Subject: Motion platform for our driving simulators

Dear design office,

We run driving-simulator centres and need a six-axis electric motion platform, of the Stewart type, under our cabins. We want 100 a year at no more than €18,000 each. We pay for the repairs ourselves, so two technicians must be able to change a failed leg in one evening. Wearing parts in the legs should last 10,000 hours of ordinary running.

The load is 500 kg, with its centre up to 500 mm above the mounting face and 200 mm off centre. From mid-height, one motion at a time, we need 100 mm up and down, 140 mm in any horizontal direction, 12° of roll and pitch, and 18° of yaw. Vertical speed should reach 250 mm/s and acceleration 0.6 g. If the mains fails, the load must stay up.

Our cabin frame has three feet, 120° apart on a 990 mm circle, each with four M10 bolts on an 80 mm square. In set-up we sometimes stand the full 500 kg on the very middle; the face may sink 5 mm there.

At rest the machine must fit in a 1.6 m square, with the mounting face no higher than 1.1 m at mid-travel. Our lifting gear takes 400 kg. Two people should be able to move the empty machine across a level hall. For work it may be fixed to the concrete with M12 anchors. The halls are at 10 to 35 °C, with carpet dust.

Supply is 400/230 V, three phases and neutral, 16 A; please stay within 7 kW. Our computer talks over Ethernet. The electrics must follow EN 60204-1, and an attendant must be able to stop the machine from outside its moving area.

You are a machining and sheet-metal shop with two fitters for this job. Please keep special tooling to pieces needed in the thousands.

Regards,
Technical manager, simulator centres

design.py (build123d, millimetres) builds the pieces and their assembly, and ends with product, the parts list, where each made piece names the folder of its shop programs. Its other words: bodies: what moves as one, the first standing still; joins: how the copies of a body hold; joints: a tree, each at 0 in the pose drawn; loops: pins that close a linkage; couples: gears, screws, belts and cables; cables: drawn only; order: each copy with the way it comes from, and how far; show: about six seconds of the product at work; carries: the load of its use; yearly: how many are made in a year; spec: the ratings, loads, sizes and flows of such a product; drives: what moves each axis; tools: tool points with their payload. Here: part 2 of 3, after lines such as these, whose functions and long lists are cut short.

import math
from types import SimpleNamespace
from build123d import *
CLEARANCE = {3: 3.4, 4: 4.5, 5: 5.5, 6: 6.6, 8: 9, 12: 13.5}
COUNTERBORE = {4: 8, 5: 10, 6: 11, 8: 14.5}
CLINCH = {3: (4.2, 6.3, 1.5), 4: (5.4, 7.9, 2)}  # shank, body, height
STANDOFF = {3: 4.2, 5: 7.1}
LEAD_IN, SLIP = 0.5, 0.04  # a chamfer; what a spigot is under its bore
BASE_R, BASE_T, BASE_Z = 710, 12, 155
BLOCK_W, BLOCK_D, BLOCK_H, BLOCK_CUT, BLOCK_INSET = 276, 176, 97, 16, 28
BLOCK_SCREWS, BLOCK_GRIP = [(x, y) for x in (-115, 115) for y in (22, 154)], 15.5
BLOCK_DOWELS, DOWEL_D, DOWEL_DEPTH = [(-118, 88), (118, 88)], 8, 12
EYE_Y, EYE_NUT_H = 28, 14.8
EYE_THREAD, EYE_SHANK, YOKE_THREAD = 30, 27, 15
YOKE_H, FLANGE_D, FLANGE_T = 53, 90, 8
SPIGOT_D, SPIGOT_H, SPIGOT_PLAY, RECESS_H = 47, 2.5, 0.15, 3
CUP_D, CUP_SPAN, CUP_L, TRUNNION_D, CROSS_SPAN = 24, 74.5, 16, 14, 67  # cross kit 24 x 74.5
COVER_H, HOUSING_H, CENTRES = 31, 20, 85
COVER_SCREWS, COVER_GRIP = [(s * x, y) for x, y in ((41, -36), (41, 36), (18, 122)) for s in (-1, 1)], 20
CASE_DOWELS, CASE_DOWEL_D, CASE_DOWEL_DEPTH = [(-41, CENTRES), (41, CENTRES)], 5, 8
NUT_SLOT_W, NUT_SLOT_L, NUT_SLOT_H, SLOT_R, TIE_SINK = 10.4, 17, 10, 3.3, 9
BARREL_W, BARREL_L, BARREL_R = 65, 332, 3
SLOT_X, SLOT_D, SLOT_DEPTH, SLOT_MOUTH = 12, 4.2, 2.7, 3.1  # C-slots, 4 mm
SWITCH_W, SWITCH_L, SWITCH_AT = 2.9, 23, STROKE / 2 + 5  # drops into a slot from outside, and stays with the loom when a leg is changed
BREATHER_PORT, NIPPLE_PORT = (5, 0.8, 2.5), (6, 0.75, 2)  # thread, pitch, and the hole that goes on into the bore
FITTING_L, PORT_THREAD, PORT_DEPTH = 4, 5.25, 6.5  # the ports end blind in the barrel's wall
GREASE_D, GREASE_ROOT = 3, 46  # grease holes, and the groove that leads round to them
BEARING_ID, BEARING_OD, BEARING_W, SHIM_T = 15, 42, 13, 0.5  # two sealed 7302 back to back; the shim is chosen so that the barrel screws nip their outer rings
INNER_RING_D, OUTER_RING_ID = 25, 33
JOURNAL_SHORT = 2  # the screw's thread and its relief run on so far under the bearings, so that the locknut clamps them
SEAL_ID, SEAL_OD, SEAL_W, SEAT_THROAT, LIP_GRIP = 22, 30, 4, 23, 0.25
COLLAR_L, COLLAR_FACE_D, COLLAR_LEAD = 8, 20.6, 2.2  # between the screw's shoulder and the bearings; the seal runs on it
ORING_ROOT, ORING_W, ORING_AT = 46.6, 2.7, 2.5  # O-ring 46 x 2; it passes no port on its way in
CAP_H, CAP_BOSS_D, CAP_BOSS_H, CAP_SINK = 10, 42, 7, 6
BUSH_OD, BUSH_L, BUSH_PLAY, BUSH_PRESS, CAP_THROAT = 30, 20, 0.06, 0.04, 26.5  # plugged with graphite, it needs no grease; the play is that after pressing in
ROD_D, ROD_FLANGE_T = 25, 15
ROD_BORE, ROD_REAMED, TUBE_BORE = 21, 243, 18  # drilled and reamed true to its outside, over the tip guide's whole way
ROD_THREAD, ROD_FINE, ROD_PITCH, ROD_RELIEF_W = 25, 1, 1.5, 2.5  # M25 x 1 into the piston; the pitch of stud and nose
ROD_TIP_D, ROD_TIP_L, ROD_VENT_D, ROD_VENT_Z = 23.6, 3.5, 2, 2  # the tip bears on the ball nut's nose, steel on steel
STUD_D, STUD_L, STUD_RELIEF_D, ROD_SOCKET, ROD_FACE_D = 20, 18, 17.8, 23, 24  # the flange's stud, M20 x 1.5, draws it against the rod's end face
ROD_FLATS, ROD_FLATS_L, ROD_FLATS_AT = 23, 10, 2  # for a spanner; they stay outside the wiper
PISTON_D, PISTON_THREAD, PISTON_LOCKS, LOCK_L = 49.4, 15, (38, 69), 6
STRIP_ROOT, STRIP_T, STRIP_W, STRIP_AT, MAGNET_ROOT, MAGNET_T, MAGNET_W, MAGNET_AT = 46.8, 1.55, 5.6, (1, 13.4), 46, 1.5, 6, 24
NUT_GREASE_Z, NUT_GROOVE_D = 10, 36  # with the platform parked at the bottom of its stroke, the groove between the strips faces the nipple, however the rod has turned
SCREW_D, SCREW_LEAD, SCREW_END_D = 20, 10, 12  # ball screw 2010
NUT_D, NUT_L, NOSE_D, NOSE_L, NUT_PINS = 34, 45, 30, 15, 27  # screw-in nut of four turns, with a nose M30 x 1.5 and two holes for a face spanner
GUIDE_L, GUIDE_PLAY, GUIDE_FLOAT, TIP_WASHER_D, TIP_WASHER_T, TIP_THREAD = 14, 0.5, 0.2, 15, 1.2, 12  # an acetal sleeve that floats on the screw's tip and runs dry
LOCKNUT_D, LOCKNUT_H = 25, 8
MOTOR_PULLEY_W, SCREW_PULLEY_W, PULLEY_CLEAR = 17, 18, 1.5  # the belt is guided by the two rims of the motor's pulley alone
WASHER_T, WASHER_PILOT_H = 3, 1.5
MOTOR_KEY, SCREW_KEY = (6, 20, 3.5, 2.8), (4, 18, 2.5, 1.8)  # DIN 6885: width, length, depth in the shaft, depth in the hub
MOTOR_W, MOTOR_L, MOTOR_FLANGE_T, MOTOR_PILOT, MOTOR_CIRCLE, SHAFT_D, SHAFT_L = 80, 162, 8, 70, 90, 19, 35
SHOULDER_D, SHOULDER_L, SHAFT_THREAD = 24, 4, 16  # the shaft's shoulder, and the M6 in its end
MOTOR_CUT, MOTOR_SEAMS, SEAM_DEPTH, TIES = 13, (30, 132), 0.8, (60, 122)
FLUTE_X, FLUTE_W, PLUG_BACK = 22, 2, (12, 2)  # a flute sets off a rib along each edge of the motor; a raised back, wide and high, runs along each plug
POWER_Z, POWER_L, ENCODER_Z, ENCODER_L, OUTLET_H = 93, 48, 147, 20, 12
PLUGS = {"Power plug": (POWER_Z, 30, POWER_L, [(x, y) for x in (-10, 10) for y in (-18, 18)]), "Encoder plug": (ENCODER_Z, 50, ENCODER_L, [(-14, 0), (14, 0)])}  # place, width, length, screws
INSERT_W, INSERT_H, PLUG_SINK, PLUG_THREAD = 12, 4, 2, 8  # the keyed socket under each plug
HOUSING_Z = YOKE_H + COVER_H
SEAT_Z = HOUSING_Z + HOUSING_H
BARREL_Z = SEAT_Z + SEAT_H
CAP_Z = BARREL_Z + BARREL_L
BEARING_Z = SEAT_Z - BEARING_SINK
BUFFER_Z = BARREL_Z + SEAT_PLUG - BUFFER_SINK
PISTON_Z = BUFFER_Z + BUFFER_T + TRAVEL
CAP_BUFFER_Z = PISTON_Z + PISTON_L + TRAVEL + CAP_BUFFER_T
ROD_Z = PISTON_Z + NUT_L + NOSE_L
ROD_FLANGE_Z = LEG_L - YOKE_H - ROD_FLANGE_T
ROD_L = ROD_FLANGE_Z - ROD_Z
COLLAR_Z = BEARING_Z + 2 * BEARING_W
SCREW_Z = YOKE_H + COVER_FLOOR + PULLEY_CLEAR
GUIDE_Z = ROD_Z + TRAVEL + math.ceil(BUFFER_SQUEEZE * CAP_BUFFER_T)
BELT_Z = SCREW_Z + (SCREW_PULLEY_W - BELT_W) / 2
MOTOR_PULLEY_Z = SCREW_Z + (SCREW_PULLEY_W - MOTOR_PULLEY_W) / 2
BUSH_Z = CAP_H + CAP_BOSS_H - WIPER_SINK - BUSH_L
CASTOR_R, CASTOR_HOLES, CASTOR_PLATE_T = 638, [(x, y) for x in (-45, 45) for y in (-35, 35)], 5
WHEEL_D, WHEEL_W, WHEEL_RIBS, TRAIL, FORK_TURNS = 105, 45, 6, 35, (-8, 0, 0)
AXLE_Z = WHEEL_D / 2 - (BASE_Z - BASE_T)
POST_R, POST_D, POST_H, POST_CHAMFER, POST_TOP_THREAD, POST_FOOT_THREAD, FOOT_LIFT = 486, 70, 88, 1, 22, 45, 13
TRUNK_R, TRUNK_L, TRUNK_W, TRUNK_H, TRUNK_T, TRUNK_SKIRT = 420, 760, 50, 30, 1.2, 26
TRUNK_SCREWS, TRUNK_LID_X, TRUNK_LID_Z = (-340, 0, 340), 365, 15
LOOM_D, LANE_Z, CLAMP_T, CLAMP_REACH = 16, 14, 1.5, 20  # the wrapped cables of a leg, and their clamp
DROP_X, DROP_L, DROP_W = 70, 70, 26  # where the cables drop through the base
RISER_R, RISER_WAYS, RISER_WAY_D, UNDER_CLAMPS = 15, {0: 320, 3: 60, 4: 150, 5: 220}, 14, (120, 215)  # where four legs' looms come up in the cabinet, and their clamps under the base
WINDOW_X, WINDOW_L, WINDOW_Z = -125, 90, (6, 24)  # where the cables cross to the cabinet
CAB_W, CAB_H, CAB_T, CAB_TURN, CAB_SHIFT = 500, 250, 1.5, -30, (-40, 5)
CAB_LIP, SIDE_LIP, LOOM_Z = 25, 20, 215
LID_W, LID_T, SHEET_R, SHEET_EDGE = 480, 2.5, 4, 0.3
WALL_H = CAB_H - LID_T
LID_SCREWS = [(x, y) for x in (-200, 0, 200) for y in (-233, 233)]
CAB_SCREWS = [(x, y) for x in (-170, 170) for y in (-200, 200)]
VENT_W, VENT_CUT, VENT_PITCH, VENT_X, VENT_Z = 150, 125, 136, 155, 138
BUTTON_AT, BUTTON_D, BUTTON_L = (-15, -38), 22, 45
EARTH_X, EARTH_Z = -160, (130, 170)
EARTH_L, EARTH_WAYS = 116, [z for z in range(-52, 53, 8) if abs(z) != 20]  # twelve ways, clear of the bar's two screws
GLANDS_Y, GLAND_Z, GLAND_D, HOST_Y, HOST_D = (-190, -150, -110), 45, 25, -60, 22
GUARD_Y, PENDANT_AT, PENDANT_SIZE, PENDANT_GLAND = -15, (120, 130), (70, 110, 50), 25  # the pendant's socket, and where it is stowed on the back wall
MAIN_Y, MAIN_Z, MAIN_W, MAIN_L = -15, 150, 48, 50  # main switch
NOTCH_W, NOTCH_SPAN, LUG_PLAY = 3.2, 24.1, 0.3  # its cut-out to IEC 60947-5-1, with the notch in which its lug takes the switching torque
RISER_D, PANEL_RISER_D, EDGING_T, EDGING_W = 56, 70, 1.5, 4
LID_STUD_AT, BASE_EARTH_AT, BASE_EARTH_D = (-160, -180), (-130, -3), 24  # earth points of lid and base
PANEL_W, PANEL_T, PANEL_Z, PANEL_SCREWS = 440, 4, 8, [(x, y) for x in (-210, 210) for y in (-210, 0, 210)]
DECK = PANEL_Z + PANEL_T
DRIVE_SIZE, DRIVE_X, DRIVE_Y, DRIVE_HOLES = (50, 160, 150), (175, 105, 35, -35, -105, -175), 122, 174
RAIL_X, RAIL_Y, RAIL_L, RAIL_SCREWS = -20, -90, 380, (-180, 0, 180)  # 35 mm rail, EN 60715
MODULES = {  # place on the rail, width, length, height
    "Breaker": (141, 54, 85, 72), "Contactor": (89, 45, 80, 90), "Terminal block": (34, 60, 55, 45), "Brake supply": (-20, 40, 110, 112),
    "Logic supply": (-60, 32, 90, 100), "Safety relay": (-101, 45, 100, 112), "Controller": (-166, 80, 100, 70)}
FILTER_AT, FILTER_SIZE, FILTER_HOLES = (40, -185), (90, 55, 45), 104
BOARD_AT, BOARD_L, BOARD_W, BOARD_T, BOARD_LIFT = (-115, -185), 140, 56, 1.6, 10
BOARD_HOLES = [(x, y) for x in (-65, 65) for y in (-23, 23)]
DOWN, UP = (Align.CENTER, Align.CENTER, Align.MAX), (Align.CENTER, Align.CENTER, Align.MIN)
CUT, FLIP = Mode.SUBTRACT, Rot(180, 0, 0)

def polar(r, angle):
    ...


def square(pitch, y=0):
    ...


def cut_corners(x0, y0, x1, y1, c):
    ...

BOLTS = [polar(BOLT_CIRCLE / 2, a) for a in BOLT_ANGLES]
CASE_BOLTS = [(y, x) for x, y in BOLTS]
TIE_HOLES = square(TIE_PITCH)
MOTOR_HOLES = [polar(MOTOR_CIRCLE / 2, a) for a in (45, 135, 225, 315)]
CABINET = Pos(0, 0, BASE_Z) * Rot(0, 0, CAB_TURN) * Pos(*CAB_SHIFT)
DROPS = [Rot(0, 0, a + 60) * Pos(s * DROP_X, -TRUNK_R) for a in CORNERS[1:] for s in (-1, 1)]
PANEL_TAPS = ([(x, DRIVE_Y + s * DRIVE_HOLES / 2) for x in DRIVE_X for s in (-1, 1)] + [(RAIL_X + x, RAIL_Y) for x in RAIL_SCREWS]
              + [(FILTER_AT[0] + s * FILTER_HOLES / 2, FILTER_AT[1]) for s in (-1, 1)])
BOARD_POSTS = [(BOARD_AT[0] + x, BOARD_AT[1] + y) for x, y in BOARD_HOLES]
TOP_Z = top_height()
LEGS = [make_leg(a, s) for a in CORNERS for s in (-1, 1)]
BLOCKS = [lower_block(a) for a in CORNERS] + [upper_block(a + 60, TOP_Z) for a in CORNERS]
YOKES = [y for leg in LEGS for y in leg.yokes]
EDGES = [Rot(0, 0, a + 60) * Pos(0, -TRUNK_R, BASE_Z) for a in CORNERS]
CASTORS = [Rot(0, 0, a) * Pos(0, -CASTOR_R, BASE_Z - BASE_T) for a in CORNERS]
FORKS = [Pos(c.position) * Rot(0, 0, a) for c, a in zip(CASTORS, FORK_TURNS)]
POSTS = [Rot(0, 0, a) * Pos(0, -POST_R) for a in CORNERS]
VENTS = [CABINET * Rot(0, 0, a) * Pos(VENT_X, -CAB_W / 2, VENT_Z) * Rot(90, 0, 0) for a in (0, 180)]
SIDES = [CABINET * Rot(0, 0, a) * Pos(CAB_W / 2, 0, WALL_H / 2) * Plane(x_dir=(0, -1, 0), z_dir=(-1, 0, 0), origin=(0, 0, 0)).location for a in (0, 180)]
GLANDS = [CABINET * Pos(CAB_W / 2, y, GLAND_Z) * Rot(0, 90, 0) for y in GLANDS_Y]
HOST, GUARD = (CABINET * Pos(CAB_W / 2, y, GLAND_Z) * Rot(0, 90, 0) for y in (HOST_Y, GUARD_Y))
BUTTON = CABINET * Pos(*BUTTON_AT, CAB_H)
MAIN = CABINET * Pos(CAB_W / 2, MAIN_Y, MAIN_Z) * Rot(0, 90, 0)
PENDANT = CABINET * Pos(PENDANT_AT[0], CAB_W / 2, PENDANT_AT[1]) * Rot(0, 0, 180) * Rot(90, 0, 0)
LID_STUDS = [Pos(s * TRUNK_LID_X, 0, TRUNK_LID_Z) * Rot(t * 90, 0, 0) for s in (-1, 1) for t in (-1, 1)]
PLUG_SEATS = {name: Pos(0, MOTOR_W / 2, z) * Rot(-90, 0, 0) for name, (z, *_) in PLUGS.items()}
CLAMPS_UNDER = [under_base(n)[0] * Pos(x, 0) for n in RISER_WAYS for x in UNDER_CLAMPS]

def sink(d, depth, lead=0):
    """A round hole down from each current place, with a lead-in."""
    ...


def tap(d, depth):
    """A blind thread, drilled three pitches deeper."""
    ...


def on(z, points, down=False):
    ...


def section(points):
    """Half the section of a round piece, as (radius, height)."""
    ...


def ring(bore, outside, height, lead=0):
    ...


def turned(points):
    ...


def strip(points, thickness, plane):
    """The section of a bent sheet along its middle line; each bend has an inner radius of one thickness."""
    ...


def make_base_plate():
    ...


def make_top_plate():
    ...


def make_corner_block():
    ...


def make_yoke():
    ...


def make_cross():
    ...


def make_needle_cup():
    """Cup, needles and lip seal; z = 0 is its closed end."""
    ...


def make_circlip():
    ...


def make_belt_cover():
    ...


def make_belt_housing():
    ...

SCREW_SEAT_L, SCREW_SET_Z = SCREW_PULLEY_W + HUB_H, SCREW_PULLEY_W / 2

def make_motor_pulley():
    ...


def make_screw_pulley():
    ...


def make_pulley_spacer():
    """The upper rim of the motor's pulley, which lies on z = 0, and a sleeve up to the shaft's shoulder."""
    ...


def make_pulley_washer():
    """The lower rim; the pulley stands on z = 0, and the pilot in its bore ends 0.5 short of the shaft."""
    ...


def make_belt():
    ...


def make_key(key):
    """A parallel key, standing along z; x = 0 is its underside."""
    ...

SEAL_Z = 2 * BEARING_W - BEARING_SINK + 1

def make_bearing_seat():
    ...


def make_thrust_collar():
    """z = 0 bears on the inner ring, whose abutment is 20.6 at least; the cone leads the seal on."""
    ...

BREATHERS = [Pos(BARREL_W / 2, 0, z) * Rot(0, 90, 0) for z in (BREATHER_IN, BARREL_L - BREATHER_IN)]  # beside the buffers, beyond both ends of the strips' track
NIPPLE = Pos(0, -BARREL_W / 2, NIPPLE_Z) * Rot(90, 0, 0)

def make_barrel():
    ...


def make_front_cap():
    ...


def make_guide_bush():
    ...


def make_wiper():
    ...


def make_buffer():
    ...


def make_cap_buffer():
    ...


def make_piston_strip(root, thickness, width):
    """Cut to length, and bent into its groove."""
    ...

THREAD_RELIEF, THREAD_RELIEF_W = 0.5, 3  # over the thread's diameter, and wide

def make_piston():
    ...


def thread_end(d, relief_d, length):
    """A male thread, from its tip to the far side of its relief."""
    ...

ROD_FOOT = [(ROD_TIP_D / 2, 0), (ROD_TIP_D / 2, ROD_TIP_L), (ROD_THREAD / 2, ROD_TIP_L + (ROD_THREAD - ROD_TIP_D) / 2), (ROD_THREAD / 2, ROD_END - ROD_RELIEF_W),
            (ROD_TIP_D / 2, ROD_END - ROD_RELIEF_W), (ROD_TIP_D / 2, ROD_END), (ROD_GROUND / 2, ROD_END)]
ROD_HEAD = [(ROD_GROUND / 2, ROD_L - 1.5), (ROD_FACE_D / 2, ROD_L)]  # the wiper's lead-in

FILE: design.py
def make_rod():
    with BuildPart() as rod:
        revolve(section([(ROD_BORE / 2, 0), *ROD_FOOT, *ROD_HEAD, (TUBE_BORE / 2, ROD_L), (TUBE_BORE / 2, ROD_REAMED + 1), (ROD_BORE / 2, ROD_REAMED + 0.5)]), Axis.Z)
        with Locations(Pos(ROD_D / 2, 0, ROD_VENT_Z) * Rot(0, 90, 0)):
            sink(ROD_VENT_D, ROD_D / 2)
        with on(ROD_L, [(0, 0)]):
            sink(STUD_D, ROD_SOCKET)
        with on(ROD_L - ROD_SOCKET, [(0, 0)], down=True):
            sink(STUD_D + THREAD_RELIEF, THREAD_RELIEF_W)
        with Locations(*[Rot(0, 0, a) * Pos(ROD_FLATS / 2, 0, ROD_L - ROD_FLATS_AT) for a in (0, 180)]):
            Box(ROD_D, ROD_D, ROD_FLATS_L, align=(Align.MIN, Align.CENTER, Align.MAX), mode=CUT)
    return rod.part


STUD = [(r, z - STUD_L) for r, z in thread_end(STUD_D, STUD_RELIEF_D, STUD_L)]


def make_rod_flange():
    with BuildPart() as flange:
        Cylinder(FLANGE_D / 2, ROD_FLANGE_T, align=UP)
        chamfer(flange.edges().filter_by(GeomType.CIRCLE), LEAD_IN)
        revolve(section([(0, -STUD_L), *STUD, (0, 0)]), Axis.Z)
        with on(ROD_FLANGE_T, [(0, 0)]):
            sink(SPIGOT_D, RECESS_H, LEAD_IN)
        with on(ROD_FLANGE_T, CASE_BOLTS):
            sink(6, ROD_FLANGE_T)
    return flange.part


GUIDE_ID, GUIDE_OD = SCREW_END_D + GUIDE_FLOAT, ROD_BORE - GUIDE_PLAY


def make_tip_guide():
    return turned(ring(GUIDE_ID, GUIDE_OD, GUIDE_L, LEAD_IN))


SCREW_L, SCREW_KEY_Z = GUIDE_Z + GUIDE_L + GUIDE_FLOAT - SCREW_Z, SCREW_SEAT_L / 2
JOURNAL_Z, SCREW_RELIEF_D, SCREW_RELIEF_W = BEARING_Z + JOURNAL_SHORT - SCREW_Z, 13.4, 1.5


def make_ball_screw():
    """Bought with its ends machined: pulley seat 12 with a socket to hold it by, M15 x 1 with its relief, journal 15, tip 12. All of them lie under the root of the ball groove, 16.9."""
    steps = [(SCREW_END_D, SCREW_SEAT_L), (BEARING_ID, JOURNAL_Z - SCREW_RELIEF_W), (SCREW_RELIEF_D, JOURNAL_Z), (BEARING_ID, COLLAR_Z + COLLAR_L - SCREW_Z),
             (SCREW_D, GUIDE_Z - GUIDE_FLOAT - SCREW_Z), (SCREW_END_D, SCREW_L)]
    key = make_key(SCREW_KEY)
    with BuildPart() as screw:
        for (d, top), (_, bottom) in zip(steps, [(0, 0), *steps]):
            with Locations((0, 0, bottom)):
                Cylinder(d / 2, top - bottom, align=UP)
        chamfer([screw.edges().filter_by(GeomType.CIRCLE).sort_by(Axis.Z)[end] for end in (0, -1)], LEAD_IN)
        with on(SCREW_L, [(0, 0)]):
            tap(5, TIP_THREAD)
        with Locations((SCREW_END_D / 2 - SCREW_KEY[2], 0, SCREW_KEY_Z)):
            add(key, mode=CUT)
        with BuildSketch():
            RegularPolygon(2.5, 6, major_radius=False, rotation=30)
        extrude(amount=5, mode=CUT)
    return screw.part


def make_ball_nut():
    with BuildPart() as nut:
        bore, top = SCREW_D / 2 + 0.03, NUT_L + NOSE_L
        revolve(section([(bore, 0), (NUT_D / 2, 0), (NUT_D / 2, NUT_L), *[(r, top - z) for r, z in reversed(thread_end(NOSE_D, NOSE_D - 2.3, NOSE_L))], (bore, top)]), Axis.Z)  # balls and grooves left out
        with on(0, [(0, -NUT_PINS / 2), (0, NUT_PINS / 2)], down=True):
            sink(3, 4)
        with Locations(Pos(NUT_D / 2, 0, NUT_GREASE_Z) * Rot(0, 90, 0)):
            sink(GREASE_D, NUT_D / 2)
    return nut.part


def make_locknut():
    with BuildPart() as nut:
        revolve(section([(BEARING_ID / 2, 0), (LOCKNUT_D / 2, 0), (LOCKNUT_D / 2, LOCKNUT_H - 2), (LOCKNUT_D / 2 - 1, LOCKNUT_H - 1), (LOCKNUT_D / 2 - 1, LOCKNUT_H), (BEARING_ID / 2, LOCKNUT_H)]), Axis.Z)
        with PolarLocations(LOCKNUT_D / 2, 4):
            Box(4, 3, LOCKNUT_H, align=UP, mode=CUT)
    return nut.part


def make_bearing_inner():
    return turned(ring(BEARING_ID, INNER_RING_D, BEARING_W, 0.3))


def make_bearing_outer():
    half = [(INNER_RING_D / 2 + 0.05, 0.3), (OUTER_RING_ID / 2, 0.3), (OUTER_RING_ID / 2, 0), (BEARING_OD / 2 - 0.6, 0), (BEARING_OD / 2, 0.6)]  # one with its balls, cage and seals
    return turned(half + [(r, BEARING_W - z) for r, z in reversed(half)])


def make_lip_seal(shaft, outside, height):
    r, R = shaft / 2, outside / 2
    return turned([(r + 1.5, 0), (R - 0.4, 0), (R, 0.4), (R, height - 0.4), (R - 0.4, height), (R - 1.2, height), (R - 1.2, 2), (r + 1.8, 2), (r + 1.2, height - 1), (r - LIP_GRIP, height - 1), (r - LIP_GRIP, height - 2)])


def make_oring():
    with BuildPart() as seal:
        Torus(24, 1)
    return seal.part


def make_fitting(port, mouth):
    """A flat brass fitting: a breather, or the grease nipple."""
    d, _, hole = port
    with BuildPart() as fitting:
        with BuildSketch():
            RegularPolygon(4.5, 6, major_radius=False)
        extrude(amount=3)
        Cylinder(d / 2, FITTING_L, align=DOWN)
        with Locations((0, 0, 3)):
            sink(hole, 3 + FITTING_L, mouth)  # its sintered disc or its ball left out
    return fitting.part


def make_limit_switch():
    with BuildPart() as switch:
        with BuildSketch():
            Circle(SLOT_D / 2)
            Rectangle(SLOT_D, SLOT_DEPTH - 0.2, align=UP[1:])
            Rectangle(SWITCH_W, 2 * SLOT_D, mode=Mode.INTERSECT)
        extrude(amount=SWITCH_L / 2, both=True)
    return switch.part


# ---- Motor
MOTOR_KEY_Z = -22


def motor_section(inset):
    with BuildSketch() as outline:
        Polygon(*cut_corners(inset - MOTOR_W / 2, inset - MOTOR_W / 2, MOTOR_W / 2 - inset, MOTOR_W / 2 - inset, MOTOR_CUT), align=None)
        with Locations(*MOTOR_HOLES):
            Circle(6, mode=CUT)
        if not inset:
            with Locations(*[Rot(0, 0, a) * Pos(x, MOTOR_W / 2) for a in (0, 90, 180, 270) for x in (-FLUTE_X, FLUTE_X)]):
                Rectangle(FLUTE_W, 2 * SEAM_DEPTH, mode=CUT)
    return outline.sketch


def insert(play):
    """The outline of a socket, keyed by one cut corner."""
    half = INSERT_W / 2 + play
    with BuildSketch() as outline:
        Polygon((-half, -half), (half, -half), (half, half - 3), (half - 3, half), (-half, half), align=None)
    return outline.sketch


def make_motor_plug(name):
    _, width, length, screws = PLUGS[name]
    with BuildPart() as housing:
        with BuildSketch():
            RectangleRounded(width, length, 3)
        extrude(amount=OUTLET_H)
        chamfer(housing.faces().sort_by(Axis.Z)[-1].edges(), 1)
        with Locations((0, 0, OUTLET_H)):
            Box(PLUG_BACK[0], length - 2, PLUG_BACK[1], align=UP)
        extrude(insert(0.1), amount=INSERT_H + 0.1, dir=(0, 0, 1), mode=CUT)
        with on(OUTLET_H, screws):
            sink(CLEARANCE[3], OUTLET_H)
            sink(6.2, PLUG_SINK)
    return housing.part


def make_motor():
    with BuildPart() as motor:
        with BuildSketch():
            Polygon(*cut_corners(-MOTOR_W / 2, -MOTOR_W / 2, MOTOR_W / 2, MOTOR_W / 2, 4), align=None)
            with Locations(*MOTOR_HOLES):
                Circle(CLEARANCE[6] / 2, mode=CUT)
        extrude(amount=MOTOR_FLANGE_T)
        Cylinder(MOTOR_PILOT / 2, RECESS_H, align=DOWN)
        extrude(Pos(0, 0, MOTOR_FLANGE_T) * motor_section(SEAM_DEPTH), amount=MOTOR_L - MOTOR_FLANGE_T, dir=(0, 0, 1))
        for low, high in zip((MOTOR_FLANGE_T - 1, *MOTOR_SEAMS), (*MOTOR_SEAMS, MOTOR_L - 3)):  # front shield, stator and brake, encoder cover
            extrude(Pos(0, 0, low + 1) * motor_section(0), amount=high - low - 1, dir=(0, 0, 1))
        for name, (*_, screws) in PLUGS.items():
            extrude(PLUG_SEATS[name] * insert(0), amount=INSERT_H, dir=(0, 1, 0))
            with Locations(PLUG_SEATS[name]), Locations(*screws):
                sink(3, PLUG_THREAD)
        with on(-RECESS_H, [(0, 0)], down=True):
            sink(SHOULDER_D + 0.06, 40 + RECESS_H)
    return motor.part


def make_motor_shaft():
    key = make_key(MOTOR_KEY)
    with BuildPart() as shaft:
        revolve(section([(0, -SHAFT_L), (SHAFT_D / 2 - 1, -SHAFT_L), (SHAFT_D / 2, 1 - SHAFT_L), (SHAFT_D / 2, -SHOULDER_L), (SHOULDER_D / 2, -SHOULDER_L), (SHOULDER_D / 2, 39.9), (0, 39.9)]), Axis.Z)
        with on(-SHAFT_L, [(0, 0)], down=True):
            tap(6, SHAFT_THREAD)
        with Locations((SHAFT_D / 2 - MOTOR_KEY[2], 0, MOTOR_KEY_Z)):
            add(key, mode=CUT)
    return shaft.part


def make_cable_tie():
    """Round the motor and the cables on its outer face."""
    half, cut = MOTOR_W / 2, MOTOR_CUT
    path = cut_corners(-half, -half, half, half, cut)
    path[5:5] = [(half - cut - 3, half + 9), (cut + 3 - half, half + 9)]
    with BuildPart() as tie:
        with BuildSketch():
            Polygon(*path, align=None)
            offset(amount=1.2)
            Polygon(*path, align=None, mode=CUT)
        extrude(amount=3.6)
        with Locations((0, half + 9.6, 1.8)):
            Box(6, 5, 6, align=(Align.CENTER, Align.MIN, Align.CENTER))
    return tie.part


# ---- Castors, feet and eyes
def make_castor_plate():
    with BuildPart() as plate:
        with BuildSketch():
            RectangleRounded(115, 95, 10)
            with Locations(*CASTOR_HOLES):
                Circle(CLEARANCE[8] / 2, mode=CUT)
        extrude(amount=-CASTOR_PLATE_T)
        Cylinder(36, 12, align=DOWN)
        Cylinder(8, 20, align=DOWN)
    return plate.part


def make_castor_fork():
    inside, wall = WHEEL_W / 2 + 3, 4
    with BuildPart() as fork:
        with Locations((0, 0, -12.05)):
            Cylinder(34, 10, align=DOWN)
            sink(16.1, 10)
        for side in (-1, 1):
            with BuildSketch(Plane.YZ.offset(side * inside)):
                Polygon((22, -16), (22, -36), (11 - TRAIL, AXLE_Z - 10), (-15 - TRAIL, AXLE_Z + 2), (-TRAIL - 6, -55), (-24, -16), align=None)
                with Locations((-TRAIL, AXLE_Z)):
                    Circle(15)
                Polygon((-20, -27), (-20, -47), (-80, -47), (-85, -36), (-78, -27), align=None)  # brake arm
            extrude(amount=side * wall)
            with Locations(*[Pos(side * (inside + wall), y, z) * Rot(0, side * 90, 0) for y, z in ((-18, -34), (-24, -48), (-48, -37), (-72, -37))]):
                Cylinder(4, 2, align=UP)
            with BuildSketch(Plane.YZ.offset(side * (inside + wall))):
                with Locations((-TRAIL, AXLE_Z)):
                    RegularPolygon(8.5, 6, major_radius=False)
            extrude(amount=side * 7)
            with Locations(Pos(side * (inside + wall), -TRAIL, AXLE_Z) * Rot(0, side * 90, 0)):  # the axle's end, through its nut
                Cylinder(5, 10, align=UP)
        with Locations((0, -TRAIL, AXLE_Z)):
            Cylinder(6, 2 * inside, rotation=(0, 90, 0))
        with BuildSketch(Plane.YZ):  # bridge, release tab and pedal
            Polygon((-24, -27), (-24, -30), (-78, -30), (-100, -33), (-100, -30), (-78, -27), align=None)
            Polygon((-76, -40), (-76, -43), (-88, -45), (-98, -70), (-109, -86), (-112, -85), (-101, -69), (-90, -42), align=None)
        extrude(amount=inside, both=True)
    return fork.part


def make_castor_wheel():
    R, h = WHEEL_D / 2, WHEEL_W / 2
    half = [(6.05, h + 2.9), (14, h + 2.9), (16, h - 7), (R - 13, h - 7), (R - 10, h), (R - 3, h), (R - 0.5, h - 3), (R, 1)]
    with BuildPart() as wheel:
        revolve(section([(r, -z) for r, z in half] + [(R - 0.5, 0)] + half[::-1]), Axis.Z)  # with its seam round the tread
        with PolarLocations(R / 2 + 1, WHEEL_RIBS):
            Box(R - 24, 3.5, WHEEL_W - 3)
    return wheel.part


def make_foot_post():
    with BuildPart() as post:
        Cylinder(POST_D / 2, POST_H, align=UP)
        chamfer(post.edges().filter_by(GeomType.CIRCLE), POST_CHAMFER)
        with on(POST_H, [(0, 0)]):
            tap(12, POST_TOP_THREAD)
        with on(0, [(0, 0)], down=True):
            tap(16, POST_FOOT_THREAD)
    return post.part


def make_levelling_foot():
    with BuildPart() as foot:
        revolve(section([(0, 0), (25, 0), (25, 9), (22, 13), (8, 18), (8, 76), (0, 76)]), Axis.Z)
        with BuildSketch(Plane.XY.offset(17)):
            RegularPolygon(9.5, 6, major_radius=False)
        extrude(amount=8)
    return foot.part


def make_lifting_eye():
    with BuildPart() as eye:
        revolve(section([(0, -EYE_SHANK), (8, -EYE_SHANK), (8, EYE_NUT_H), (15, EYE_NUT_H), (15, 21), (11, 27), (0, 27)]), Axis.Z)
        with Locations((0, 0, 49)):
            Torus(23.5, 7.5, rotation=(90, 0, 0))
    return eye.part


# ---- Trunking
CHANNEL_W, CHANNEL_H = TRUNK_W - 2 * TRUNK_T - 0.4, TRUNK_H - 2.5 * TRUNK_T


def make_trunk_channel():
    y, z = (CHANNEL_W - TRUNK_T) / 2, TRUNK_T / 2
    with BuildPart() as channel:
        extrude(strip([(-y, CHANNEL_H), (-y, z), (y, z), (y, CHANNEL_H)], TRUNK_T, Plane.YZ), amount=TRUNK_L / 2, both=True)
        with BuildSketch():
            with Locations(*[(x, 0) for x in TRUNK_SCREWS]):
                Circle(CLEARANCE[5] / 2)
            with GridLocations(2 * DROP_X, 0, 2, 1):
                SlotOverall(DROP_L, DROP_W)
        extrude(amount=TRUNK_T, mode=CUT)
        with Locations(*[p * Pos(0, 0, TRUNK_W / 2) for p in LID_STUDS]):
            sink(CLINCH[3][0], 10)
        with Locations((WINDOW_X, TRUNK_W / 2, WINDOW_Z[0])):
            Box(WINDOW_L, 10, TRUNK_H, align=UP, mode=CUT)
    return channel.part


def make_trunk_lid():
    y, z = (TRUNK_W - TRUNK_T) / 2, TRUNK_H - TRUNK_T / 2
    with BuildPart() as lid:
        extrude(strip([(-y, TRUNK_H - TRUNK_SKIRT), (-y, z), (y, z), (y, TRUNK_H - TRUNK_SKIRT)], TRUNK_T, Plane.YZ), amount=TRUNK_L / 2, both=True)
        with Locations(*[p * Pos(0, 0, TRUNK_W / 2) for p in LID_STUDS]):
            sink(CLEARANCE[3], 10)
        with Locations((WINDOW_X, TRUNK_W / 2, WINDOW_Z[1])):
            Box(WINDOW_L, 10, TRUNK_H, align=DOWN, mode=CUT)
    return lid.part


def make_cable_clamp():
    """A band round a leg's cables, on a tab that one channel screw holds."""
    with BuildPart() as clamp:
        with BuildSketch():
            with Locations((CLAMP_REACH / 2, 0)):
                RectangleRounded(CLAMP_REACH + 12, 12, 2)
            Circle(CLEARANCE[5] / 2, mode=CUT)
        extrude(amount=CLAMP_T)
        with BuildSketch(Plane.YZ.offset(CLAMP_REACH)):
            Rectangle(8, LANE_Z - TRUNK_T, align=UP[1:])
            with Locations((0, LANE_Z - TRUNK_T)):
                Circle(LOOM_D / 2 + CLAMP_T)
                Circle(LOOM_D / 2, mode=CUT)
        extrude(amount=4, both=True)
    return clamp.part


# ---- Cabinet
SIDE_W, SIDE_H = CAB_W - 2 * CAB_T, WALL_H - 2 * CAB_T
BRIM_L, BRIM_RELIEF = CAB_W - 2 * CAB_LIP - 0.4, 1.5  # a side's top flange lies between the shell's lips and flush with them, so that the lid seats all round
SIDE_HOLES = [(-y, GLAND_Z - WALL_H / 2, GLAND_D + 0.4) for y in GLANDS_Y] + [(-y, GLAND_Z - WALL_H / 2, HOST_D + 0.4) for y in (HOST_Y, GUARD_Y)]
MAIN_HOLE = (-MAIN_Y, MAIN_Z - WALL_H / 2, BUTTON_D + 0.4)
NOTCH_R = NOTCH_SPAN - MAIN_HOLE[2] / 2


def make_cabinet_shell():
    y, top, lip = (CAB_W - CAB_T) / 2, WALL_H - CAB_T / 2, CAB_W / 2 - CAB_LIP
    with BuildPart() as shell:
        extrude(strip([(-lip, top), (-y, top), (-y, CAB_T / 2), (y, CAB_T / 2), (y, top), (lip, top)], CAB_T, Plane.YZ), amount=CAB_W / 2, both=True)
        chamfer(shell.faces().filter_by(Axis.X).edges(), SHEET_EDGE)  # both ends are broken by hand, when the corner welds are dressed
        for points, z, d in ((CAB_SCREWS, CAB_T, CLEARANCE[6]), (PANEL_SCREWS, CAB_T, STANDOFF[5]), ([(0, 0)], CAB_T, RISER_D), ([BASE_EARTH_AT], CAB_T, BASE_EARTH_D),
                             (LID_SCREWS, WALL_H, CLINCH[4][0])):
            with on(z, points):
                sink(d, CAB_T)
        with Locations(*[Rot(0, 0, a) * Pos(VENT_X, -CAB_W / 2, VENT_Z) * Rot(90, 0, 0) for a in (0, 180)]):
            Box(VENT_CUT, VENT_CUT, 2 * CAB_T, mode=CUT)
            with Locations(*square(VENT_PITCH)):
                sink(CLEARANCE[4], CAB_T)
        with Locations(*[Pos(EARTH_X, -CAB_W / 2, z) * Rot(90, 0, 0) for z in EARTH_Z]):
            sink(CLEARANCE[4], CAB_T)
    return shell.part


def make_cabinet_side(holes=()):
    """A shallow tray that is welded into the shell, with its corners welded shut; z = 0 is its outer face and y is up."""
    x, low, high, mid = (SIDE_W - CAB_T) / 2, (CAB_T - SIDE_H) / 2, (WALL_H - CAB_T) / 2, CAB_T / 2
    ear = (SIDE_W - BRIM_L) / 2 - 2 * CAB_T - BRIM_RELIEF
    with BuildPart() as side:
        extrude(strip([(-x, SIDE_LIP), (-x, mid), (x, mid), (x, SIDE_LIP)], CAB_T, Plane.XZ), amount=SIDE_H / 2 - 2 * CAB_T, both=True)
        extrude(strip([(low, SIDE_LIP), (low, mid), (0, mid)], CAB_T, Plane.YZ), amount=SIDE_W / 2 - 2 * CAB_T, both=True)
        extrude(strip([(0, mid), (high, mid), (high, SIDE_LIP)], CAB_T, Plane.YZ), amount=BRIM_L / 2, both=True)
        with Locations(*[(s * (BRIM_L / 2 + BRIM_RELIEF + ear / 2), SIDE_H / 2 - CAB_T) for s in (-1, 1)]):  # up to the underside of the lips
            Box(ear, 2 * CAB_T, CAB_T, align=UP)
        for x, y, d in holes:
            with on(CAB_T, [(x, y)]):
                sink(d, CAB_T)
    return side.part


def make_gland_side():
    tray = make_cabinet_side([*SIDE_HOLES, MAIN_HOLE])
    with BuildPart() as side:
        add(tray)
        with Locations(MAIN_HOLE[:2]):
            Box(NOTCH_W, NOTCH_R, CAB_T, align=(Align.CENTER, Align.MIN, Align.MIN), mode=CUT)
    return side.part


def make_cabinet_lid():
    with BuildPart() as lid:
        with BuildSketch():
            RectangleRounded(LID_W, LID_W, SHEET_R)
            with Locations(*LID_SCREWS):
                Circle(CLEARANCE[4] / 2, mode=CUT)
            with Locations(BUTTON_AT):
                Circle(BUTTON_D / 2 + 0.2, mode=CUT)  # IEC 60947-5-1, 22 mm
            with Locations(LID_STUD_AT):
                Circle(2, mode=CUT)
        extrude(amount=LID_T)
        chamfer(lid.faces().sort_by(Axis.Z)[-1].outer_wire().edges(), SHEET_EDGE)
    return lid.part


def make_mounting_plate():
    with BuildPart() as plate:
        with BuildSketch():
            RectangleRounded(PANEL_W, PANEL_W, SHEET_R)
            Circle(PANEL_RISER_D / 2, mode=CUT)
            with Locations(BASE_EARTH_AT):
                Circle(BASE_EARTH_D / 2, mode=CUT)
        extrude(amount=PANEL_T)
        for points, d in ((PANEL_SCREWS, CLEARANCE[5]), (PANEL_TAPS, 4), (BOARD_POSTS, STANDOFF[3])):
            with on(PANEL_T, points):
                sink(d, PANEL_T)
    return plate.part


def make_brake_board():
    with BuildPart() as board:
        with BuildSketch():
            Rectangle(BOARD_L, BOARD_W)
            with Locations(*BOARD_HOLES):
                Circle(1.6, mode=CUT)
        extrude(amount=BOARD_T)
    return board.part


VENT_SEAT, FAN_BACK = 4, -48

def make_vent(fan):
    """A slatted filter frame, with or without its 120 mm fan; z = 0 is the cabinet's outer face."""
    with BuildPart() as vent:
        with BuildSketch():
            RectangleRounded(VENT_W, VENT_W, 3)
        extrude(amount=8)
        chamfer(vent.faces().sort_by(Axis.Z)[-1].edges(), 2.5)
        Box(VENT_CUT - 1, VENT_CUT - 1, 10, align=DOWN)
        Box(VENT_CUT - 9, VENT_CUT - 9, 10, align=DOWN, mode=CUT)
        with GridLocations(8, 0, 14, 1):
            Box(3, VENT_CUT - 9, 8, align=UP, mode=CUT)
        with GridLocations(0, 24, 1, 4):  # ribs behind the slats
            Box(VENT_CUT, 2, 4, align=UP)
        with BuildSketch(Plane.XY.offset(8)):  # the seam round the grille
            Rectangle(VENT_CUT + 1, VENT_CUT + 1)
            Rectangle(VENT_CUT - 3, VENT_CUT - 3, mode=CUT)
        extrude(amount=-2, mode=CUT)
        with on(8, square(VENT_PITCH)):
            sink(CLEARANCE[4], 8)
            sink(COUNTERBORE[4] + 0.2, 8 - VENT_SEAT)
        if fan:
            with BuildSketch(Plane.XY.offset(-10)):  # frame, hub and blades as one
                RectangleRounded(120, 120, 4)
                Circle(57, mode=CUT)
                Circle(24)
                with PolarLocations(40, 7):
                    Rectangle(40, 2)
            extrude(amount=FAN_BACK + 10)
    return vent.part


def make_filter_mat():
    with BuildPart() as mat:
        Box(VENT_CUT - 9, VENT_CUT - 9, 6, align=DOWN)
    return mat.part


def make_stop_button():
    return turned([(0, -BUTTON_L), (BUTTON_D / 2, -BUTTON_L), (BUTTON_D / 2, 0), (13, 0), (13, 3), (9, 5), (9, 24), (5.05, 24), (5.05, 4), (0, 4)])


def make_stop_head():
    return turned([(0, 9), (5, 9), (5, 29), (11, 29), (12, 38), (15, 40), (15, 44), (12, 46), (0, 46)])


def make_legend_plate():
    with BuildPart() as plate:
        with BuildSketch():
            with Locations((24, 0)):
                SlotCenterToCenter(48, 30)
            Circle(BUTTON_D / 2 + 0.2, mode=CUT)
        extrude(amount=2)
    return plate.part


def make_gland():
    with BuildPart() as gland:
        revolve(section([(8, -10), (GLAND_D / 2, -10), (GLAND_D / 2, 0), (14, 0), (14, 22), (10, 28), (8, 28)]), Axis.Z)
        with BuildSketch():
            RegularPolygon(15, 6, major_radius=False)
            Circle(9, mode=CUT)
        extrude(amount=5)
    return gland.part


def make_host_socket():
    with BuildPart() as socket:
        revolve(section([(0, -25), (HOST_D / 2, -25), (HOST_D / 2, 0), (14, 0), (14, 4), (11, 4), (11, 12), (0, 12)]), Axis.Z)
        with Locations((0, 0, 12)):
            Box(8, 12, 14, align=DOWN, mode=CUT)  # RJ45, IEC 60603-7
    return socket.part


def make_guard_socket():
    return turned([(0, -25), (HOST_D / 2, -25), (HOST_D / 2, 0), (14, 0), (14, 4), (7.5, 4), (7.5, 12), (6, 12), (6, 4), (0, 4)])  # M12, IEC 61076-2-101


def make_main_switch():
    """The contact block; its neck stands out through the wall, whose outer face is z = 0."""
    with BuildPart() as block:
        with Locations((0, 0, -CAB_T)):
            Box(MAIN_W - 4, MAIN_W - 4, MAIN_L, align=DOWN)
            Cylinder(BUTTON_D / 2, CAB_T + 7, align=UP)  # IEC 60947-5-1, 22 mm
            Box(NOTCH_R - LUG_PLAY / 2, NOTCH_W - LUG_PLAY, CAB_T - 0.1, align=(Align.MAX, Align.CENTER, Align.MIN))  # its lug, upward
    return block.part


def make_switch_front():
    with BuildPart() as front:
        with BuildSketch():
            RectangleRounded(MAIN_W, MAIN_W, 4)
        extrude(amount=12)
        with on(0, [(0, 0)], down=True):
            sink(BUTTON_D, 8)
        with on(12, [(0, 0)]):
            sink(8.1, 3)
    return front.part


def make_switch_knob():
    with BuildPart() as knob:
        revolve(section([(0, 9.05), (4, 9.05), (4, 12.1), (19, 12.1), (19, 16), (0, 16)]), Axis.Z)
        with Locations((0, 0, 16)):
            Box(36, 10, 16, align=UP)
        with Locations((10, 0, 24)):  # for a padlock
            Cylinder(3.5, 10, rotation=(90, 0, 0), mode=CUT)
    return knob.part


def make_pendant():
    """Stop button above, reset button below; drawn as one"""
    w, l, h = PENDANT_SIZE
    with BuildPart() as pendant:
        with BuildSketch():
            RectangleRounded(w, l, 6)
        extrude(amount=h)
        with Locations((0, l / 4 - 3, h)):
            Cylinder(11, 14, align=UP)
            with Locations((0, 0, 14)):
                Cone(20, 17, 10, align=UP)
        with Locations((0, -l / 4, h)):
            Cylinder(14, 8, align=UP)
        with Locations(Pos(0, -l / 2, h / 2) * Rot(90, 0, 0)):  # the gland that grips its lead
            Cone(9, 6, PENDANT_GLAND, align=UP)
    return pendant.part


def make_edging(length, width, depth):
    """A rubber channel round a cable hole in the base; z = 0 is the base's underside."""
    with BuildPart() as edging:
        for grow, low, high, mode in ((EDGING_W, -EDGING_T, 0, Mode.ADD), (0, 0, depth, Mode.ADD), (EDGING_W, depth, depth + EDGING_T, Mode.ADD), (-EDGING_T, -EDGING_T, depth + EDGING_T, CUT)):
            with BuildSketch(Plane.XY.offset(low)):
                SlotOverall(length + 2 * grow, width + 2 * grow) if length > width else Circle(width / 2 + grow)
            extrude(amount=high - low, mode=mode)
    return edging.part


def make_riser_edging():
    """Shut by a slit membrane with a way for each loom."""
    with BuildPart() as grommet:
        add(make_edging(RISER_D, RISER_D, BASE_T + CAB_T))
        with BuildSketch(Plane.XY.offset(BASE_T + CAB_T)):
            Circle(RISER_D / 2)
            with Locations(*[polar(RISER_R, a) for a in RISER_WAYS.values()]):
                Circle(RISER_WAY_D / 2, mode=CUT)
        extrude(amount=EDGING_T)
    return grommet.part


def make_window_edging():
    """Round a trunking's window, over channel and lid; z = 0 is the lid's outer face."""
    depth, rim = (TRUNK_W - CHANNEL_W) / 2 + TRUNK_T, EDGING_W - 1
    with BuildPart() as edging:
        for grow, low, high, mode in ((rim, 0, EDGING_T, Mode.ADD), (0, -depth, 0, Mode.ADD), (rim, -depth - EDGING_T, -depth, Mode.ADD), (-EDGING_T, -depth - EDGING_T, EDGING_T, CUT)):
            with Locations((0, 0, low)):
                Box(WINDOW_L + 2 * grow, WINDOW_Z[1] - WINDOW_Z[0] + 2 * grow, high - low, align=UP, mode=mode)
    return edging.part


def make_earth_bar():
    with BuildPart() as bar:
        Box(12, EARTH_L, 10, align=DOWN)
        with GridLocations(0, EARTH_Z[1] - EARTH_Z[0], 1, 2):
            sink(4, 10)
        with on(-10, [(0, y) for y in EARTH_WAYS], down=True):
            sink(4.5, 8)  # their clamp screws are left out
    return bar.part


SOCKETS, SOCKET_H = {"mains": -66, "motor": -40, "encoder": -14, "switches": 8, "brake": 26, "bus": 46}, 12


def make_servo_drive():
    w, l, h = DRIVE_SIZE
    with BuildPart() as drive:
        Box(w, l, h, align=UP)
        with Locations(*[(w / 2, 0, 8 * k) for k in range(1, 11)]):  # fins
            Box(24, l, 5, align=UP, mode=CUT)
        Box(w, DRIVE_HOLES + 12, 3, align=UP)
        with on(3, [(0, s * DRIVE_HOLES / 2) for s in (-1, 1)]):
            sink(CLEARANCE[4], 3)
        with on(h, [(0, y) for y in SOCKETS.values()]):
            Box(30, 14, SOCKET_H, align=UP)
        with on(h, [(0, 68)]):
            Box(38, 14, 1, align=DOWN, mode=CUT)
    return drive.part


def make_rail():
    with BuildPart() as rail:
        with BuildSketch(Plane.YZ):
            half = [(13.5, 0), (13.5, 6.5), (17.5, 6.5), (17.5, 7.5), (12.5, 7.5), (12.5, 1)]
            Polygon(*half, *[(-y, z) for y, z in reversed(half)], align=None)
        extrude(amount=RAIL_L / 2, both=True)
        with on(1, [(x, 0) for x in RAIL_SCREWS]):
            sink(CLEARANCE[4], 1)
    return rail.part


def make_module(name):
    """A unit that clips on the rail, with a row of terminals on each shoulder."""
    _, w, l, h = MODULES[name]
    with BuildPart() as module:
        with BuildSketch(Plane.YZ):
            half = [(17.5, 7.5), (17.5, 6.5), (16.5, 6.5), (16.5, 3), (l / 2, 3), (l / 2, h - 14), (l / 2 - 16, h - 14), (l / 2 - 16, h)]
            Polygon(*half, *[(-y, z) for y, z in reversed(half)], align=None)
        extrude(amount=w / 2, both=True)
        with Locations((0, 0, h - 14)), GridLocations(9, l - 16, int(w // 10), 2):
            sink(5, 1.5)
    return module.part


def make_mains_filter():
    with BuildPart() as housing:
        Box(*FILTER_SIZE, align=UP)
        fillet(housing.edges().filter_by(Axis.Z), 4)
        Box(FILTER_HOLES + 12, 20, 1.5, align=UP)
        with on(1.5, [(s * FILTER_HOLES / 2, 0) for s in (-1, 1)]):
            sink(CLEARANCE[4], 1.5)
    return housing.part


# ---- Fasteners
def make_screw(d, length, head, key):
    """head: its outline from the bearing face upward, as (radius, height); key: the socket across flats."""
    r, top = d / 2, head[-1][1]
    with BuildPart() as screw:
        revolve(section([(0, -length), (r - d / 10, -length), (r, d / 10 - length), *head, (0, top)]), Axis.Z)
        with BuildSketch(Plane.XY.offset(top)):
            RegularPolygon(key / 2, 6, major_radius=False)
        extrude(amount=-0.3 * d - 0.1, mode=CUT)
    return screw.part


def make_cap_screw(d, length):
    R, key = {4: (3.5, 3), 5: (4.25, 4), 6: (5, 5), 8: (6.5, 6)}[d]
    return make_screw(d, length, [(d / 2, 0), (R, 0), (R, 0.9 * d), (0.9 * R, d)], key)


def make_button_screw(d, length):
    (R, key), h = {3: (2.85, 2), 4: (3.8, 2.5), 5: (4.75, 3), 6: (5.25, 4)}[d], 0.55 * d
    return make_screw(d, length, [(d / 2, 0), (R, 0), (R, 0.15 * h), (0.8 * R, 0.6 * h), (0.45 * R, h)], key)


def make_set_screw(d, length):
    return make_screw(d, length, [(d / 2, 0)], d / 2)


def make_post_screw():
    return make_screw(12, 30, [(6, -7.44), (13.44, 0)], 8)


def make_nut(d, flats, height):
    with BuildPart() as nut:
        with BuildSketch():
            RegularPolygon(flats / 2, 6, major_radius=False)
            Circle(d / 2, mode=CUT)
        extrude(amount=height)
    return nut.part


def make_lock_nut():
    with BuildPart() as nut:
        add(make_nut(6, 10, 5.2))
        revolve(section([(3, 5.2), (4.7, 5.2), (4, 7), (3, 7)]), Axis.Z)
    return nut.part


def make_hex_bolt():
    with BuildPart() as bolt:
        with BuildSketch():
            RegularPolygon(6.5, 6, major_radius=False)
        extrude(amount=5.3)
        Cylinder(4, 16, align=DOWN)
    return bolt.part


def make_dowel(d, length):
    return turned([(0, 0), (0.4 * d, 0), (d / 2, d / 10), (d / 2, length - d / 10), (0.4 * d, length), (0, length)])


def make_clinch_nut(d):
    shank, body, height = CLINCH[d]
    return turned([(d / 2, -0.9), (shank / 2, -0.9), (shank / 2, 0), (body / 2, 0), (body / 2, height), (d / 2, height)])


def each(z, piece, frame="barrel", y=0):
    return [getattr(leg, frame) * Pos(0, y, z) * piece for leg in LEGS]


def pattern(frames, z, points, piece, down=False):
    return [f * Pos(x, y, z) * (FLIP if down else Pos()) * piece for f in frames for x, y in points]


def placed(frames, places, piece):
    return [f * p * piece for f in frames for p in places]


BARRELS, RODS = [leg.barrel for leg in LEGS], [leg.rod for leg in LEGS]
MOTORS = [b * Pos(0, CENTRES, SEAT_Z) for b in BARRELS]
MOTOR_PULLEYS = [b * Pos(0, CENTRES, MOTOR_PULLEY_Z) for b in BARRELS]
SCREWS = [b * Pos(0, 0, SCREW_Z) for b in BARRELS]
CUPS = [Rot(0, s * 90, 0) * Pos(0, 0, CUP_SPAN / 2) for s in (-1, 1)]
MAGNET_Z = PISTON_Z + MAGNET_AT + MAGNET_W / 2
SWITCHES = [[Rot(0, 0, 90 * leg.side) * Pos(s * SLOT_X, BARREL_W / 2 - SLOT_DEPTH, MAGNET_Z + s * SWITCH_AT) for s in (-1, 1)] for leg in LEGS]  # slid to trip 1 past the stroke's ends
EARTH_BAR = CABINET * Pos(EARTH_X, CAB_T - CAB_W / 2, sum(EARTH_Z) / 2) * Rot(90, 0, 0)
SIDEWAYS = Rot(0, 90, 0)
LOCK_TIPS = list(zip((NUT_D / 2, ROD_THREAD / 2), PISTON_LOCKS))


def on_rail(name):
    return CABINET * Pos(MODULES[name][0], RAIL_Y, DECK)


if __name__ == "__main__":
    m6x20, m4x8 = make_cap_screw(6, 20), make_button_screw(4, 8)
    assembly = Compound(children=[
        Pos(0, 0, BASE_Z - BASE_T) * make_base_plate(),  # Base plate-1
        Pos(0, 0, TOP_Z) * Rot(0, 0, 60) * make_top_plate(),  # Top plate-1
        *placed(BLOCKS, [Pos()], make_corner_block()),  # Corner block
        *pattern(BLOCKS, BLOCK_GRIP, BLOCK_SCREWS, make_cap_screw(8, 25)),  # Block screw
        *pattern(BLOCKS, DOWEL_DEPTH - 20, BLOCK_DOWELS, make_dowel(DOWEL_D, 20)),  # Block dowel
        *pattern(BLOCKS[:3], BLOCK_H, [(0, EYE_Y)], make_lifting_eye()),  # Lifting eye
        *pattern(BLOCKS[:3], BLOCK_H, [(0, EYE_Y)], make_nut(16, 24, EYE_NUT_H)),  # Eye nut
        *placed(CASTORS, [Pos()], make_castor_plate()),  # Castor plate
        *placed(FORKS, [Pos()], make_castor_fork()),  # Castor fork
        *placed(FORKS, [Pos(0, -TRAIL, AXLE_Z) * SIDEWAYS], make_castor_wheel()),  # Castor wheel
        *pattern(CASTORS, -CASTOR_PLATE_T, CASTOR_HOLES, make_hex_bolt(), down=True),  # Castor bolt
        *placed(POSTS, [Pos(0, 0, BASE_Z - BASE_T - POST_H)], make_foot_post()),  # Foot post
        *placed(POSTS, [Pos(0, 0, BASE_Z - 0.06)], make_post_screw()),  # Post screw
        *placed(POSTS, [Pos(0, 0, FOOT_LIFT)], make_levelling_foot()),  # Levelling foot
        *placed(POSTS, [Pos(0, 0, BASE_Z - BASE_T - POST_H - 8)], make_nut(16, 24, 8)),  # Foot nut
        *placed(EDGES, [Pos()], make_trunk_channel()),  # Trunk channel
        *placed(EDGES, [Pos()], make_trunk_lid()),  # Trunk lid
        *placed(EDGES, [Rot(0, 0, a) * Pos(TRUNK_SCREWS[-1], 0, TRUNK_T) for a in (0, 180)], make_cable_clamp()),  # Cable clamp
        *placed(CLAMPS_UNDER, [Pos()], make_cable_clamp()),  # Loom clamp
        *placed(CLAMPS_UNDER, [Pos(0, 0, CLAMP_T)], make_button_screw(5, 10)),  # Loom screw
        *placed(EDGES, [Pos(WINDOW_X, TRUNK_W / 2, sum(WINDOW_Z) / 2) * Rot(-90, 0, 0)], make_window_edging()),  # Window edging
        *placed(EDGES, [Pos(x, 0, TRUNK_T + (CLAMP_T if x else 0)) for x in TRUNK_SCREWS], make_button_screw(5, 10)),  # Channel screw
        *placed(EDGES, [p * Pos(0, 0, CHANNEL_W / 2 - TRUNK_T) * FLIP for p in LID_STUDS], make_clinch_nut(3)),  # Trunk nut
        *placed(EDGES, [p * Pos(0, 0, TRUNK_W / 2) for p in LID_STUDS], make_button_screw(3, 6)),  # Trunk screw
        *placed(YOKES, [Pos()], make_yoke()),  # Yoke
        *pattern(YOKES, FLANGE_T - YOKE_H, BOLTS, m6x20),  # Yoke screw
        *placed([c for leg in LEGS for c in leg.crosses], [Pos()], make_cross()),  # Cross
        *placed(YOKES, CUPS, make_needle_cup()),  # Needle cup
        *placed(YOKES, CUPS, make_circlip()),  # Circlip
        *each(YOKE_H, make_belt_cover()),  # Belt cover
        *pattern(BARRELS, HOUSING_Z - COVER_GRIP, COVER_SCREWS, make_cap_screw(6, 30), down=True),  # Cover screw
        *pattern(BARRELS, HOUSING_Z + CASE_DOWEL_DEPTH - 16, CASE_DOWELS, make_dowel(CASE_DOWEL_D, 16)),  # Case dowel
        *each(HOUSING_Z, make_belt_housing()),  # Belt housing
        *pattern(BARRELS, HOUSING_Z + TIE_SINK, TIE_HOLES, make_cap_screw(6, 55), down=True),  # Barrel screw
        *each(SEAT_Z, make_bearing_seat()),  # Bearing seat
        *placed(BARRELS, [Pos(0, 0, BEARING_Z + k * BEARING_W) for k in (0, 1)], make_bearing_outer()),  # Bearing outer ring
        *placed(BARRELS, [Pos(0, 0, BEARING_Z + k * BEARING_W) for k in (0, 1)], make_bearing_inner()),  # Bearing inner ring
        *each(BEARING_Z + 2 * BEARING_W, turned(ring(OUTER_RING_ID + 1, BEARING_OD - 1, SHIM_T))),  # Bearing shim
        *each(COLLAR_Z, make_thrust_collar()),  # Thrust collar
        *each(SEAT_Z + SEAL_Z, make_lip_seal(SEAL_ID, SEAL_OD, SEAL_W)),  # Shaft seal
        *each(BEARING_Z - LOCKNUT_H, make_locknut()),  # Locknut
        *each(BARREL_Z, make_barrel()),  # Barrel
        *placed(BARRELS, [Pos(0, 0, BARREL_Z) * p for p in BREATHERS], make_fitting(BREATHER_PORT, 2)),  # Breather
        *placed(BARRELS, [Pos(0, 0, BARREL_Z) * NIPPLE], make_fitting(NIPPLE_PORT, 1.5)),  # Grease nipple
        *placed([b * p for b, pair in zip(BARRELS, SWITCHES) for p in pair], [Pos()], make_limit_switch()),  # Limit switch
        *placed(BARRELS, [Pos(0, 0, BARREL_Z + ORING_AT), Pos(0, 0, CAP_Z - ORING_AT)], make_oring()),  # O-ring
        *each(BUFFER_Z, make_buffer()),  # Buffer
        *placed(BARRELS, [Pos(0, 0, CAP_BUFFER_Z) * FLIP], make_cap_buffer()),  # Cap buffer
        *each(CAP_Z, make_front_cap()),  # Front cap
        *pattern(BARRELS, CAP_Z + CAP_H - CAP_SINK, TIE_HOLES, m6x20),  # Cap screw
        *each(CAP_Z + BUSH_Z, make_guide_bush()),  # Guide bush
        *each(CAP_Z + BUSH_Z + BUSH_L, make_wiper()),  # Wiper
        *placed(SCREWS, [Pos()], make_ball_screw()),  # Ball screw
        *each(GUIDE_Z, make_tip_guide()),  # Tip guide
        *each(SCREW_Z + SCREW_L, turned(ring(5.3, TIP_WASHER_D, TIP_WASHER_T))),  # Tip washer
        *each(SCREW_Z + SCREW_L + TIP_WASHER_T, make_cap_screw(5, 10)),  # Tip screw
        *each(PISTON_Z, make_ball_nut(), "rod"),  # Ball nut
        *each(PISTON_Z, make_piston(), "rod"),  # Piston
        *placed(RODS, [Pos(0, 0, PISTON_Z + z) for z in STRIP_AT], make_piston_strip(STRIP_ROOT, STRIP_T, STRIP_W)),  # Guide strip
        *each(PISTON_Z + MAGNET_AT, make_piston_strip(MAGNET_ROOT, MAGNET_T, MAGNET_W), "rod"),  # Magnet strip
        *each(ROD_Z, make_rod(), "rod"),  # Rod
        *placed(RODS, [Pos(r + LOCK_L, 0, PISTON_Z + z) * SIDEWAYS for r, z in LOCK_TIPS], make_set_screw(5, LOCK_L)),  # Rod set screw
        *each(ROD_FLANGE_Z, make_rod_flange(), "rod"),  # Rod flange
        *placed(MOTORS, [Pos()], make_motor()),  # Motor
        *placed(MOTORS, [Pos()], make_motor_shaft()),  # Motor shaft
        *placed(MOTORS, [PLUG_SEATS["Power plug"]], make_motor_plug("Power plug")),  # Power plug
        *placed(MOTORS, [PLUG_SEATS["Encoder plug"]], make_motor_plug("Encoder plug")),  # Encoder plug
        *placed(MOTORS, [PLUG_SEATS[name] * Pos(*p, OUTLET_H - PLUG_SINK) for name in PLUGS for p in PLUGS[name][-1]], make_button_screw(3, 16)),  # Plug screw
        *pattern(MOTORS, MOTOR_FLANGE_T, MOTOR_HOLES, make_cap_screw(6, 25)),  # Motor screw
        *placed(MOTORS, [Pos(x, y, NUT_SLOT_H - HOUSING_H) * Rot(180, 0, 90) for x, y in MOTOR_HOLES], make_lock_nut()),  # Motor nut
        *placed(MOTORS, [Pos(0, 0, z) for z in TIES], make_cable_tie()),  # Cable tie
        *placed(MOTORS, [Pos(SHAFT_D / 2 - MOTOR_KEY[2], 0, MOTOR_KEY_Z)], make_key(MOTOR_KEY)),  # Motor key
        *placed(MOTOR_PULLEYS, [Pos()], make_motor_pulley()),  # Motor pulley
        *placed(MOTOR_PULLEYS, [Pos(0, 0, MOTOR_PULLEY_W)], make_pulley_spacer()),  # Pulley spacer
        *placed(MOTOR_PULLEYS, [Pos()], make_pulley_washer()),  # Pulley washer
        *placed(MOTOR_PULLEYS, [Pos(0, 0, -WASHER_T) * FLIP], make_button_screw(6, 16)),  # Shaft screw
        *placed(SCREWS, [Pos(SCREW_END_D / 2 - SCREW_KEY[2], 0, SCREW_KEY_Z)], make_key(SCREW_KEY)),  # Screw key
        *placed(SCREWS, [Pos()], make_screw_pulley()),  # Screw pulley
        *placed(SCREWS, [Pos(SCREW_END_D / 2 - SCREW_KEY[2] + SCREW_KEY[0] + 12, 0, SCREW_SET_Z) * SIDEWAYS], make_set_screw(4, 12)),  # Pulley set screw
        *each(BELT_Z, make_belt()),  # Belt
        CABINET * make_cabinet_shell(),  # Cabinet shell-1
        SIDES[0] * make_gland_side(),  # Gland side-1
        SIDES[1] * make_cabinet_side(),  # Cabinet side-1
        *pattern([CABINET], CAB_T, CAB_SCREWS, make_cap_screw(6, 12)),  # Cabinet screw
        CABINET * Pos(0, 0, WALL_H) * make_cabinet_lid(),  # Cabinet lid-1
        *pattern([CABINET], WALL_H - CAB_T, LID_SCREWS, make_clinch_nut(4), down=True),  # Lid nut
        *pattern([CABINET], CAB_H, LID_SCREWS, m4x8),  # Lid screw
        BUTTON * make_legend_plate(),  # Legend plate-1
        BUTTON * Pos(0, 0, 2) * make_stop_button(),  # Stop button-1
        BUTTON * Pos(0, 0, 2) * make_stop_head(),  # Stop head-1
        CABINET * Pos(*LID_STUD_AT, CAB_H) * FLIP * turned([(0, 0), (2, 0), (2, 11.5), (1.5, 12), (0, 12)]),  # Lid stud-1
        CABINET * Pos(*LID_STUD_AT, WALL_H) * FLIP * make_nut(4, 7, 3.2),  # Earth nut-1
        CABINET * Pos(*BASE_EARTH_AT) * make_cap_screw(6, 10),  # Base earth screw-1
        *placed(DROPS, [Pos(0, 0, BASE_Z - BASE_T)], make_edging(DROP_L, DROP_W, BASE_T + TRUNK_T)),  # Drop edging
        CABINET * Pos(0, 0, -BASE_T) * make_riser_edging(),  # Riser edging-1
        *placed([BUTTON * Pos(0, 0, -LID_T), HOST * Pos(0, 0, -CAB_T), GUARD * Pos(0, 0, -CAB_T)], [FLIP], make_nut(BUTTON_D, 27, 5)),  # Panel nut
        VENTS[0] * make_vent(fan=True),  # Filter fan-1
        VENTS[1] * make_vent(fan=False),  # Outlet filter-1
        VENTS[0] * make_filter_mat(),  # Fan mat-1
        VENTS[1] * make_filter_mat(),  # Outlet mat-1
        *pattern(VENTS, VENT_SEAT, square(VENT_PITCH), make_button_screw(4, 12)),  # Vent screw
        *pattern(VENTS, -CAB_T, square(VENT_PITCH), make_nut(4, 7, 3.2), down=True),  # Vent nut
        *placed(GLANDS, [Pos()], make_gland()),  # Gland
        *placed(GLANDS, [Pos(0, 0, -CAB_T) * FLIP], make_nut(GLAND_D, 30, 6)),  # Gland nut
        HOST * make_host_socket(),  # Host socket-1
        GUARD * make_guard_socket(),  # Guard socket-1
        PENDANT * make_pendant(),  # Pendant-1
        MAIN * make_main_switch(),  # Main switch-1
        MAIN * make_switch_front(),  # Switch front-1
        MAIN * make_switch_knob(),  # Switch knob-1
        EARTH_BAR * make_earth_bar(),  # Earth bar-1
        *pattern([EARTH_BAR], CAB_T, [(0, z - sum(EARTH_Z) / 2) for z in EARTH_Z], m4x8),  # Earth screw
